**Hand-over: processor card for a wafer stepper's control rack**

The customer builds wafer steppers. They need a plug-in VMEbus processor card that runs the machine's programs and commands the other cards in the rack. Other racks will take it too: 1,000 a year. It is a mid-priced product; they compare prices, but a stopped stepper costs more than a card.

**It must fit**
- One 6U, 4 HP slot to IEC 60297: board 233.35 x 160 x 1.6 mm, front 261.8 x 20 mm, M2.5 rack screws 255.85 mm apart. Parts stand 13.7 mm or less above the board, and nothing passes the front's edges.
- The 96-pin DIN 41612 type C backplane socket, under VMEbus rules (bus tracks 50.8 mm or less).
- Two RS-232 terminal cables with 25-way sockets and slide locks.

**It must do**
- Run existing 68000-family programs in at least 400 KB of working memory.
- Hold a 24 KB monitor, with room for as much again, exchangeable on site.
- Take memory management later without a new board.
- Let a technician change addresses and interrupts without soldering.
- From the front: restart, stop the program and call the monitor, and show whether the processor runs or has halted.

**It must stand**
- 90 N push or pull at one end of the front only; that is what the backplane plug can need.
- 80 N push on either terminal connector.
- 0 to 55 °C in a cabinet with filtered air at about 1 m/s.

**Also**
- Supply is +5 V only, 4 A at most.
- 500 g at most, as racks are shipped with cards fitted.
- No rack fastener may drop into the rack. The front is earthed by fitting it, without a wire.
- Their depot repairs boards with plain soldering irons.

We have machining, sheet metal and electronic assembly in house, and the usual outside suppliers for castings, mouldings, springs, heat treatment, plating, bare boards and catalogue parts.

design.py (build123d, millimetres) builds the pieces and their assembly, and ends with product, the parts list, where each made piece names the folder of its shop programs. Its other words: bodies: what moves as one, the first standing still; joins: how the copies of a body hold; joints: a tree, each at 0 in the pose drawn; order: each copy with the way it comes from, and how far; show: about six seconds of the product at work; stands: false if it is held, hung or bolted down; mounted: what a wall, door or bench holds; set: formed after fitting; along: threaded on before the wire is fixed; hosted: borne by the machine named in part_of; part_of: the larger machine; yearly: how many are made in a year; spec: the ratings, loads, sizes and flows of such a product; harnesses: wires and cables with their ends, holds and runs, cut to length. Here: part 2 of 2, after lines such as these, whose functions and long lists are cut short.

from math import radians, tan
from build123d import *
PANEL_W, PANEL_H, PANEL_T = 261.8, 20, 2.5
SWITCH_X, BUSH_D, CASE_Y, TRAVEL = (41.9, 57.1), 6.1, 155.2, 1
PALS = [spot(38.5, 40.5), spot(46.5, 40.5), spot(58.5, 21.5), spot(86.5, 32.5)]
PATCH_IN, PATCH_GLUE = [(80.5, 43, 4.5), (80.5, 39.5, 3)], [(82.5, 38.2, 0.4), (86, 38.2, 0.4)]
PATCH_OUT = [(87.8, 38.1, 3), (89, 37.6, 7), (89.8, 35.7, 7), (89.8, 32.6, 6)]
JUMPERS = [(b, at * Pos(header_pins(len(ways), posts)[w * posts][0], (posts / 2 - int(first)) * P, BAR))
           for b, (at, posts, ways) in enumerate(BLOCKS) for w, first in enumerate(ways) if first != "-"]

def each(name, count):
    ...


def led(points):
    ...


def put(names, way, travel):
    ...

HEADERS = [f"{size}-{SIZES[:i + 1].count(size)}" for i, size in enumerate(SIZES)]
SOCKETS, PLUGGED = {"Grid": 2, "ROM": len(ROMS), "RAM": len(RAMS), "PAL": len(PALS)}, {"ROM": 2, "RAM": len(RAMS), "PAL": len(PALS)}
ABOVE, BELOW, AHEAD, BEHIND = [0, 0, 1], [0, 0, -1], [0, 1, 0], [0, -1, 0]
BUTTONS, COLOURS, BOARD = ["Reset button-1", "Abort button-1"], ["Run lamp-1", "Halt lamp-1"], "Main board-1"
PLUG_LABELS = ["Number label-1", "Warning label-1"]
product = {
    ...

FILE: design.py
    "order": [
        put([BOARD], ABOVE, 10),
        put(["Plug body-1", "Plug contacts-1"], ABOVE, 20),
        *({"group": f"port {i + 1}", "steps": [
            put([f"Port {part}-{i + 1}" for part in ("shell", "insert", "pins")], ABOVE, 10),
            *(put(each(name, 4)[2 * i:2 * i + 2], way, 20)
              for name, way in (("Bracket", BEHIND), ("Lock post", AHEAD), ("Spring washer", BEHIND), ("Lock nut", BEHIND)))]} for i in range(2)),
        put(["@port 1"], ABOVE, 20), put(["@port 2"], ABOVE, 20), put(each("Washer", 4), ABOVE, 15),
        put(each("Bracket rivet", 4), BELOW, 15),
        put(each("Plug nut", 2), ABOVE, 15), put(each("Plug screw", 2), BELOW, 20),
        *(put([f"{kind} {part}-{i + 1}" for i in range(half, count, 2) for part in ("socket", "contacts")], ABOVE, 15)
          for kind, count in SOCKETS.items() for half in range(2)),
        put(["Timer-1", "Timer lid-1", "Timer leads-1"], ABOVE, 15), put(["Oscillator-1", "Crystal-1"], ABOVE, 15),
        put([f"{part} {h}" for h in HEADERS for part in ("Header", "Posts")], ABOVE, 15),
        put(each("Switch case", 2) + each("Switch frame", 2) + each("Switch terminals", 2) + BUTTONS, ABOVE, 20),
        put(each("Lamp housing", 2) + COLOURS, ABOVE, 20),
        # After the wave, the holders go on the board, which keeps them square; their screws are drawn tight after the panel's
        put(["End holder-1", "Long holder-1"], AHEAD, 20), put(each("Board nut", 3), ABOVE, 15), put(each("Board screw", 3), BELOW, 15),
        {"put": each("Panel nut", 3), "path": [[0, -3, 0], [0, 0, 15]]},
        {"group": "front", "steps": [put(["Front panel-1"], ABOVE, 10), put(each("Sleeve", 2), AHEAD, 10)]}, put(["@front"], AHEAD, 20),
        put(each("Handle", 2), AHEAD, 10), put(each("Panel screw", 3), AHEAD, 30),  # to 0.2 N m
        put(each("Rack screw", 2), AHEAD, 15), put(each("Handle plate", 2), ABOVE, 25),
        {"group": "processor", "steps": [put(["Processor-1", "Processor pins-1"], ABOVE, 10), put(["Processor lid-1"], ABOVE, 10)]},
        put(["@processor"], ABOVE, 15),
        {"group": "bypass", "steps": [put(["Bypass board-1"], ABOVE, 10), put(["Bypass pins-1"], BELOW, 15)]}, put(["@bypass"], ABOVE, 15),
        *(put(each(kind, count) + each(f"{kind} leads", count), ABOVE, 15) for kind, count in PLUGGED.items()),
        put(each("ROM label", 2) + each("PAL label", len(PALS)) + PLUG_LABELS, ABOVE, 10),
        *(put(each("Jumper", len(JUMPERS))[i::2], ABOVE, 15) for i in range(2))],
    # The patch wire brings the backplane's reset to its jumper
    "harnesses": [{"name": "Patch wire", "ends": {ref: {"board": BOARD, "ref": ref, "out": ABOVE} for ref in ("W1", "W2")},
                   "holds": {f"g{i}": {"by": "glue", "on": BOARD, "at": at, "along": [1, 0, 0]} for i, at in enumerate(led(PATCH_GLUE), 1)},
                   "runs": [{"via": ["W1", 21, *led(PATCH_IN), "g1", 9, "g2", 29, *led(PATCH_OUT), "W2"], "dressed": True}],
                   "wires": [["nSRI>nSRW", "W1.1", "W2.1", "AWG30 PTFE green", 0.01]]}],
    "spec": {"size": [PANEL_W, None, PANEL_H], "grams": 455, "volts": 5, "watts": 16, "range_c": [0, 55],
             "mates": [["Plug body-1", "DIN 41612 type C"], *([name, "D-sub 25"] for name in each("Port shell", 2)),
                       ["Front panel-1", "IEC 60297 panel 6U x 4 HP"], [BOARD, "IEC 60297 card guides 6U x 160"]],
             "loads": [*({"on": name, "newtons": 90, "way": AHEAD} for name in each("Handle", 2)),
                       *({"on": name, "newtons": 80, "way": BEHIND} for name in each("Port shell", 2))]},
    "show": [{"light": True, "seconds": 1}, {"move": {"reset": TRAVEL}, "seconds": 0.7}, {"move": {"reset": 0}, "seconds": 0.7},
             {"move": {"abort": TRAVEL}, "seconds": 0.7}, {"move": {"abort": 0}, "seconds": 0.7},
             {"move": {"left screw": 2160, "right screw": 2160}, "seconds": 1.2}, {"move": {"left screw": 0, "right screw": 0}, "seconds": 1.2}],
}
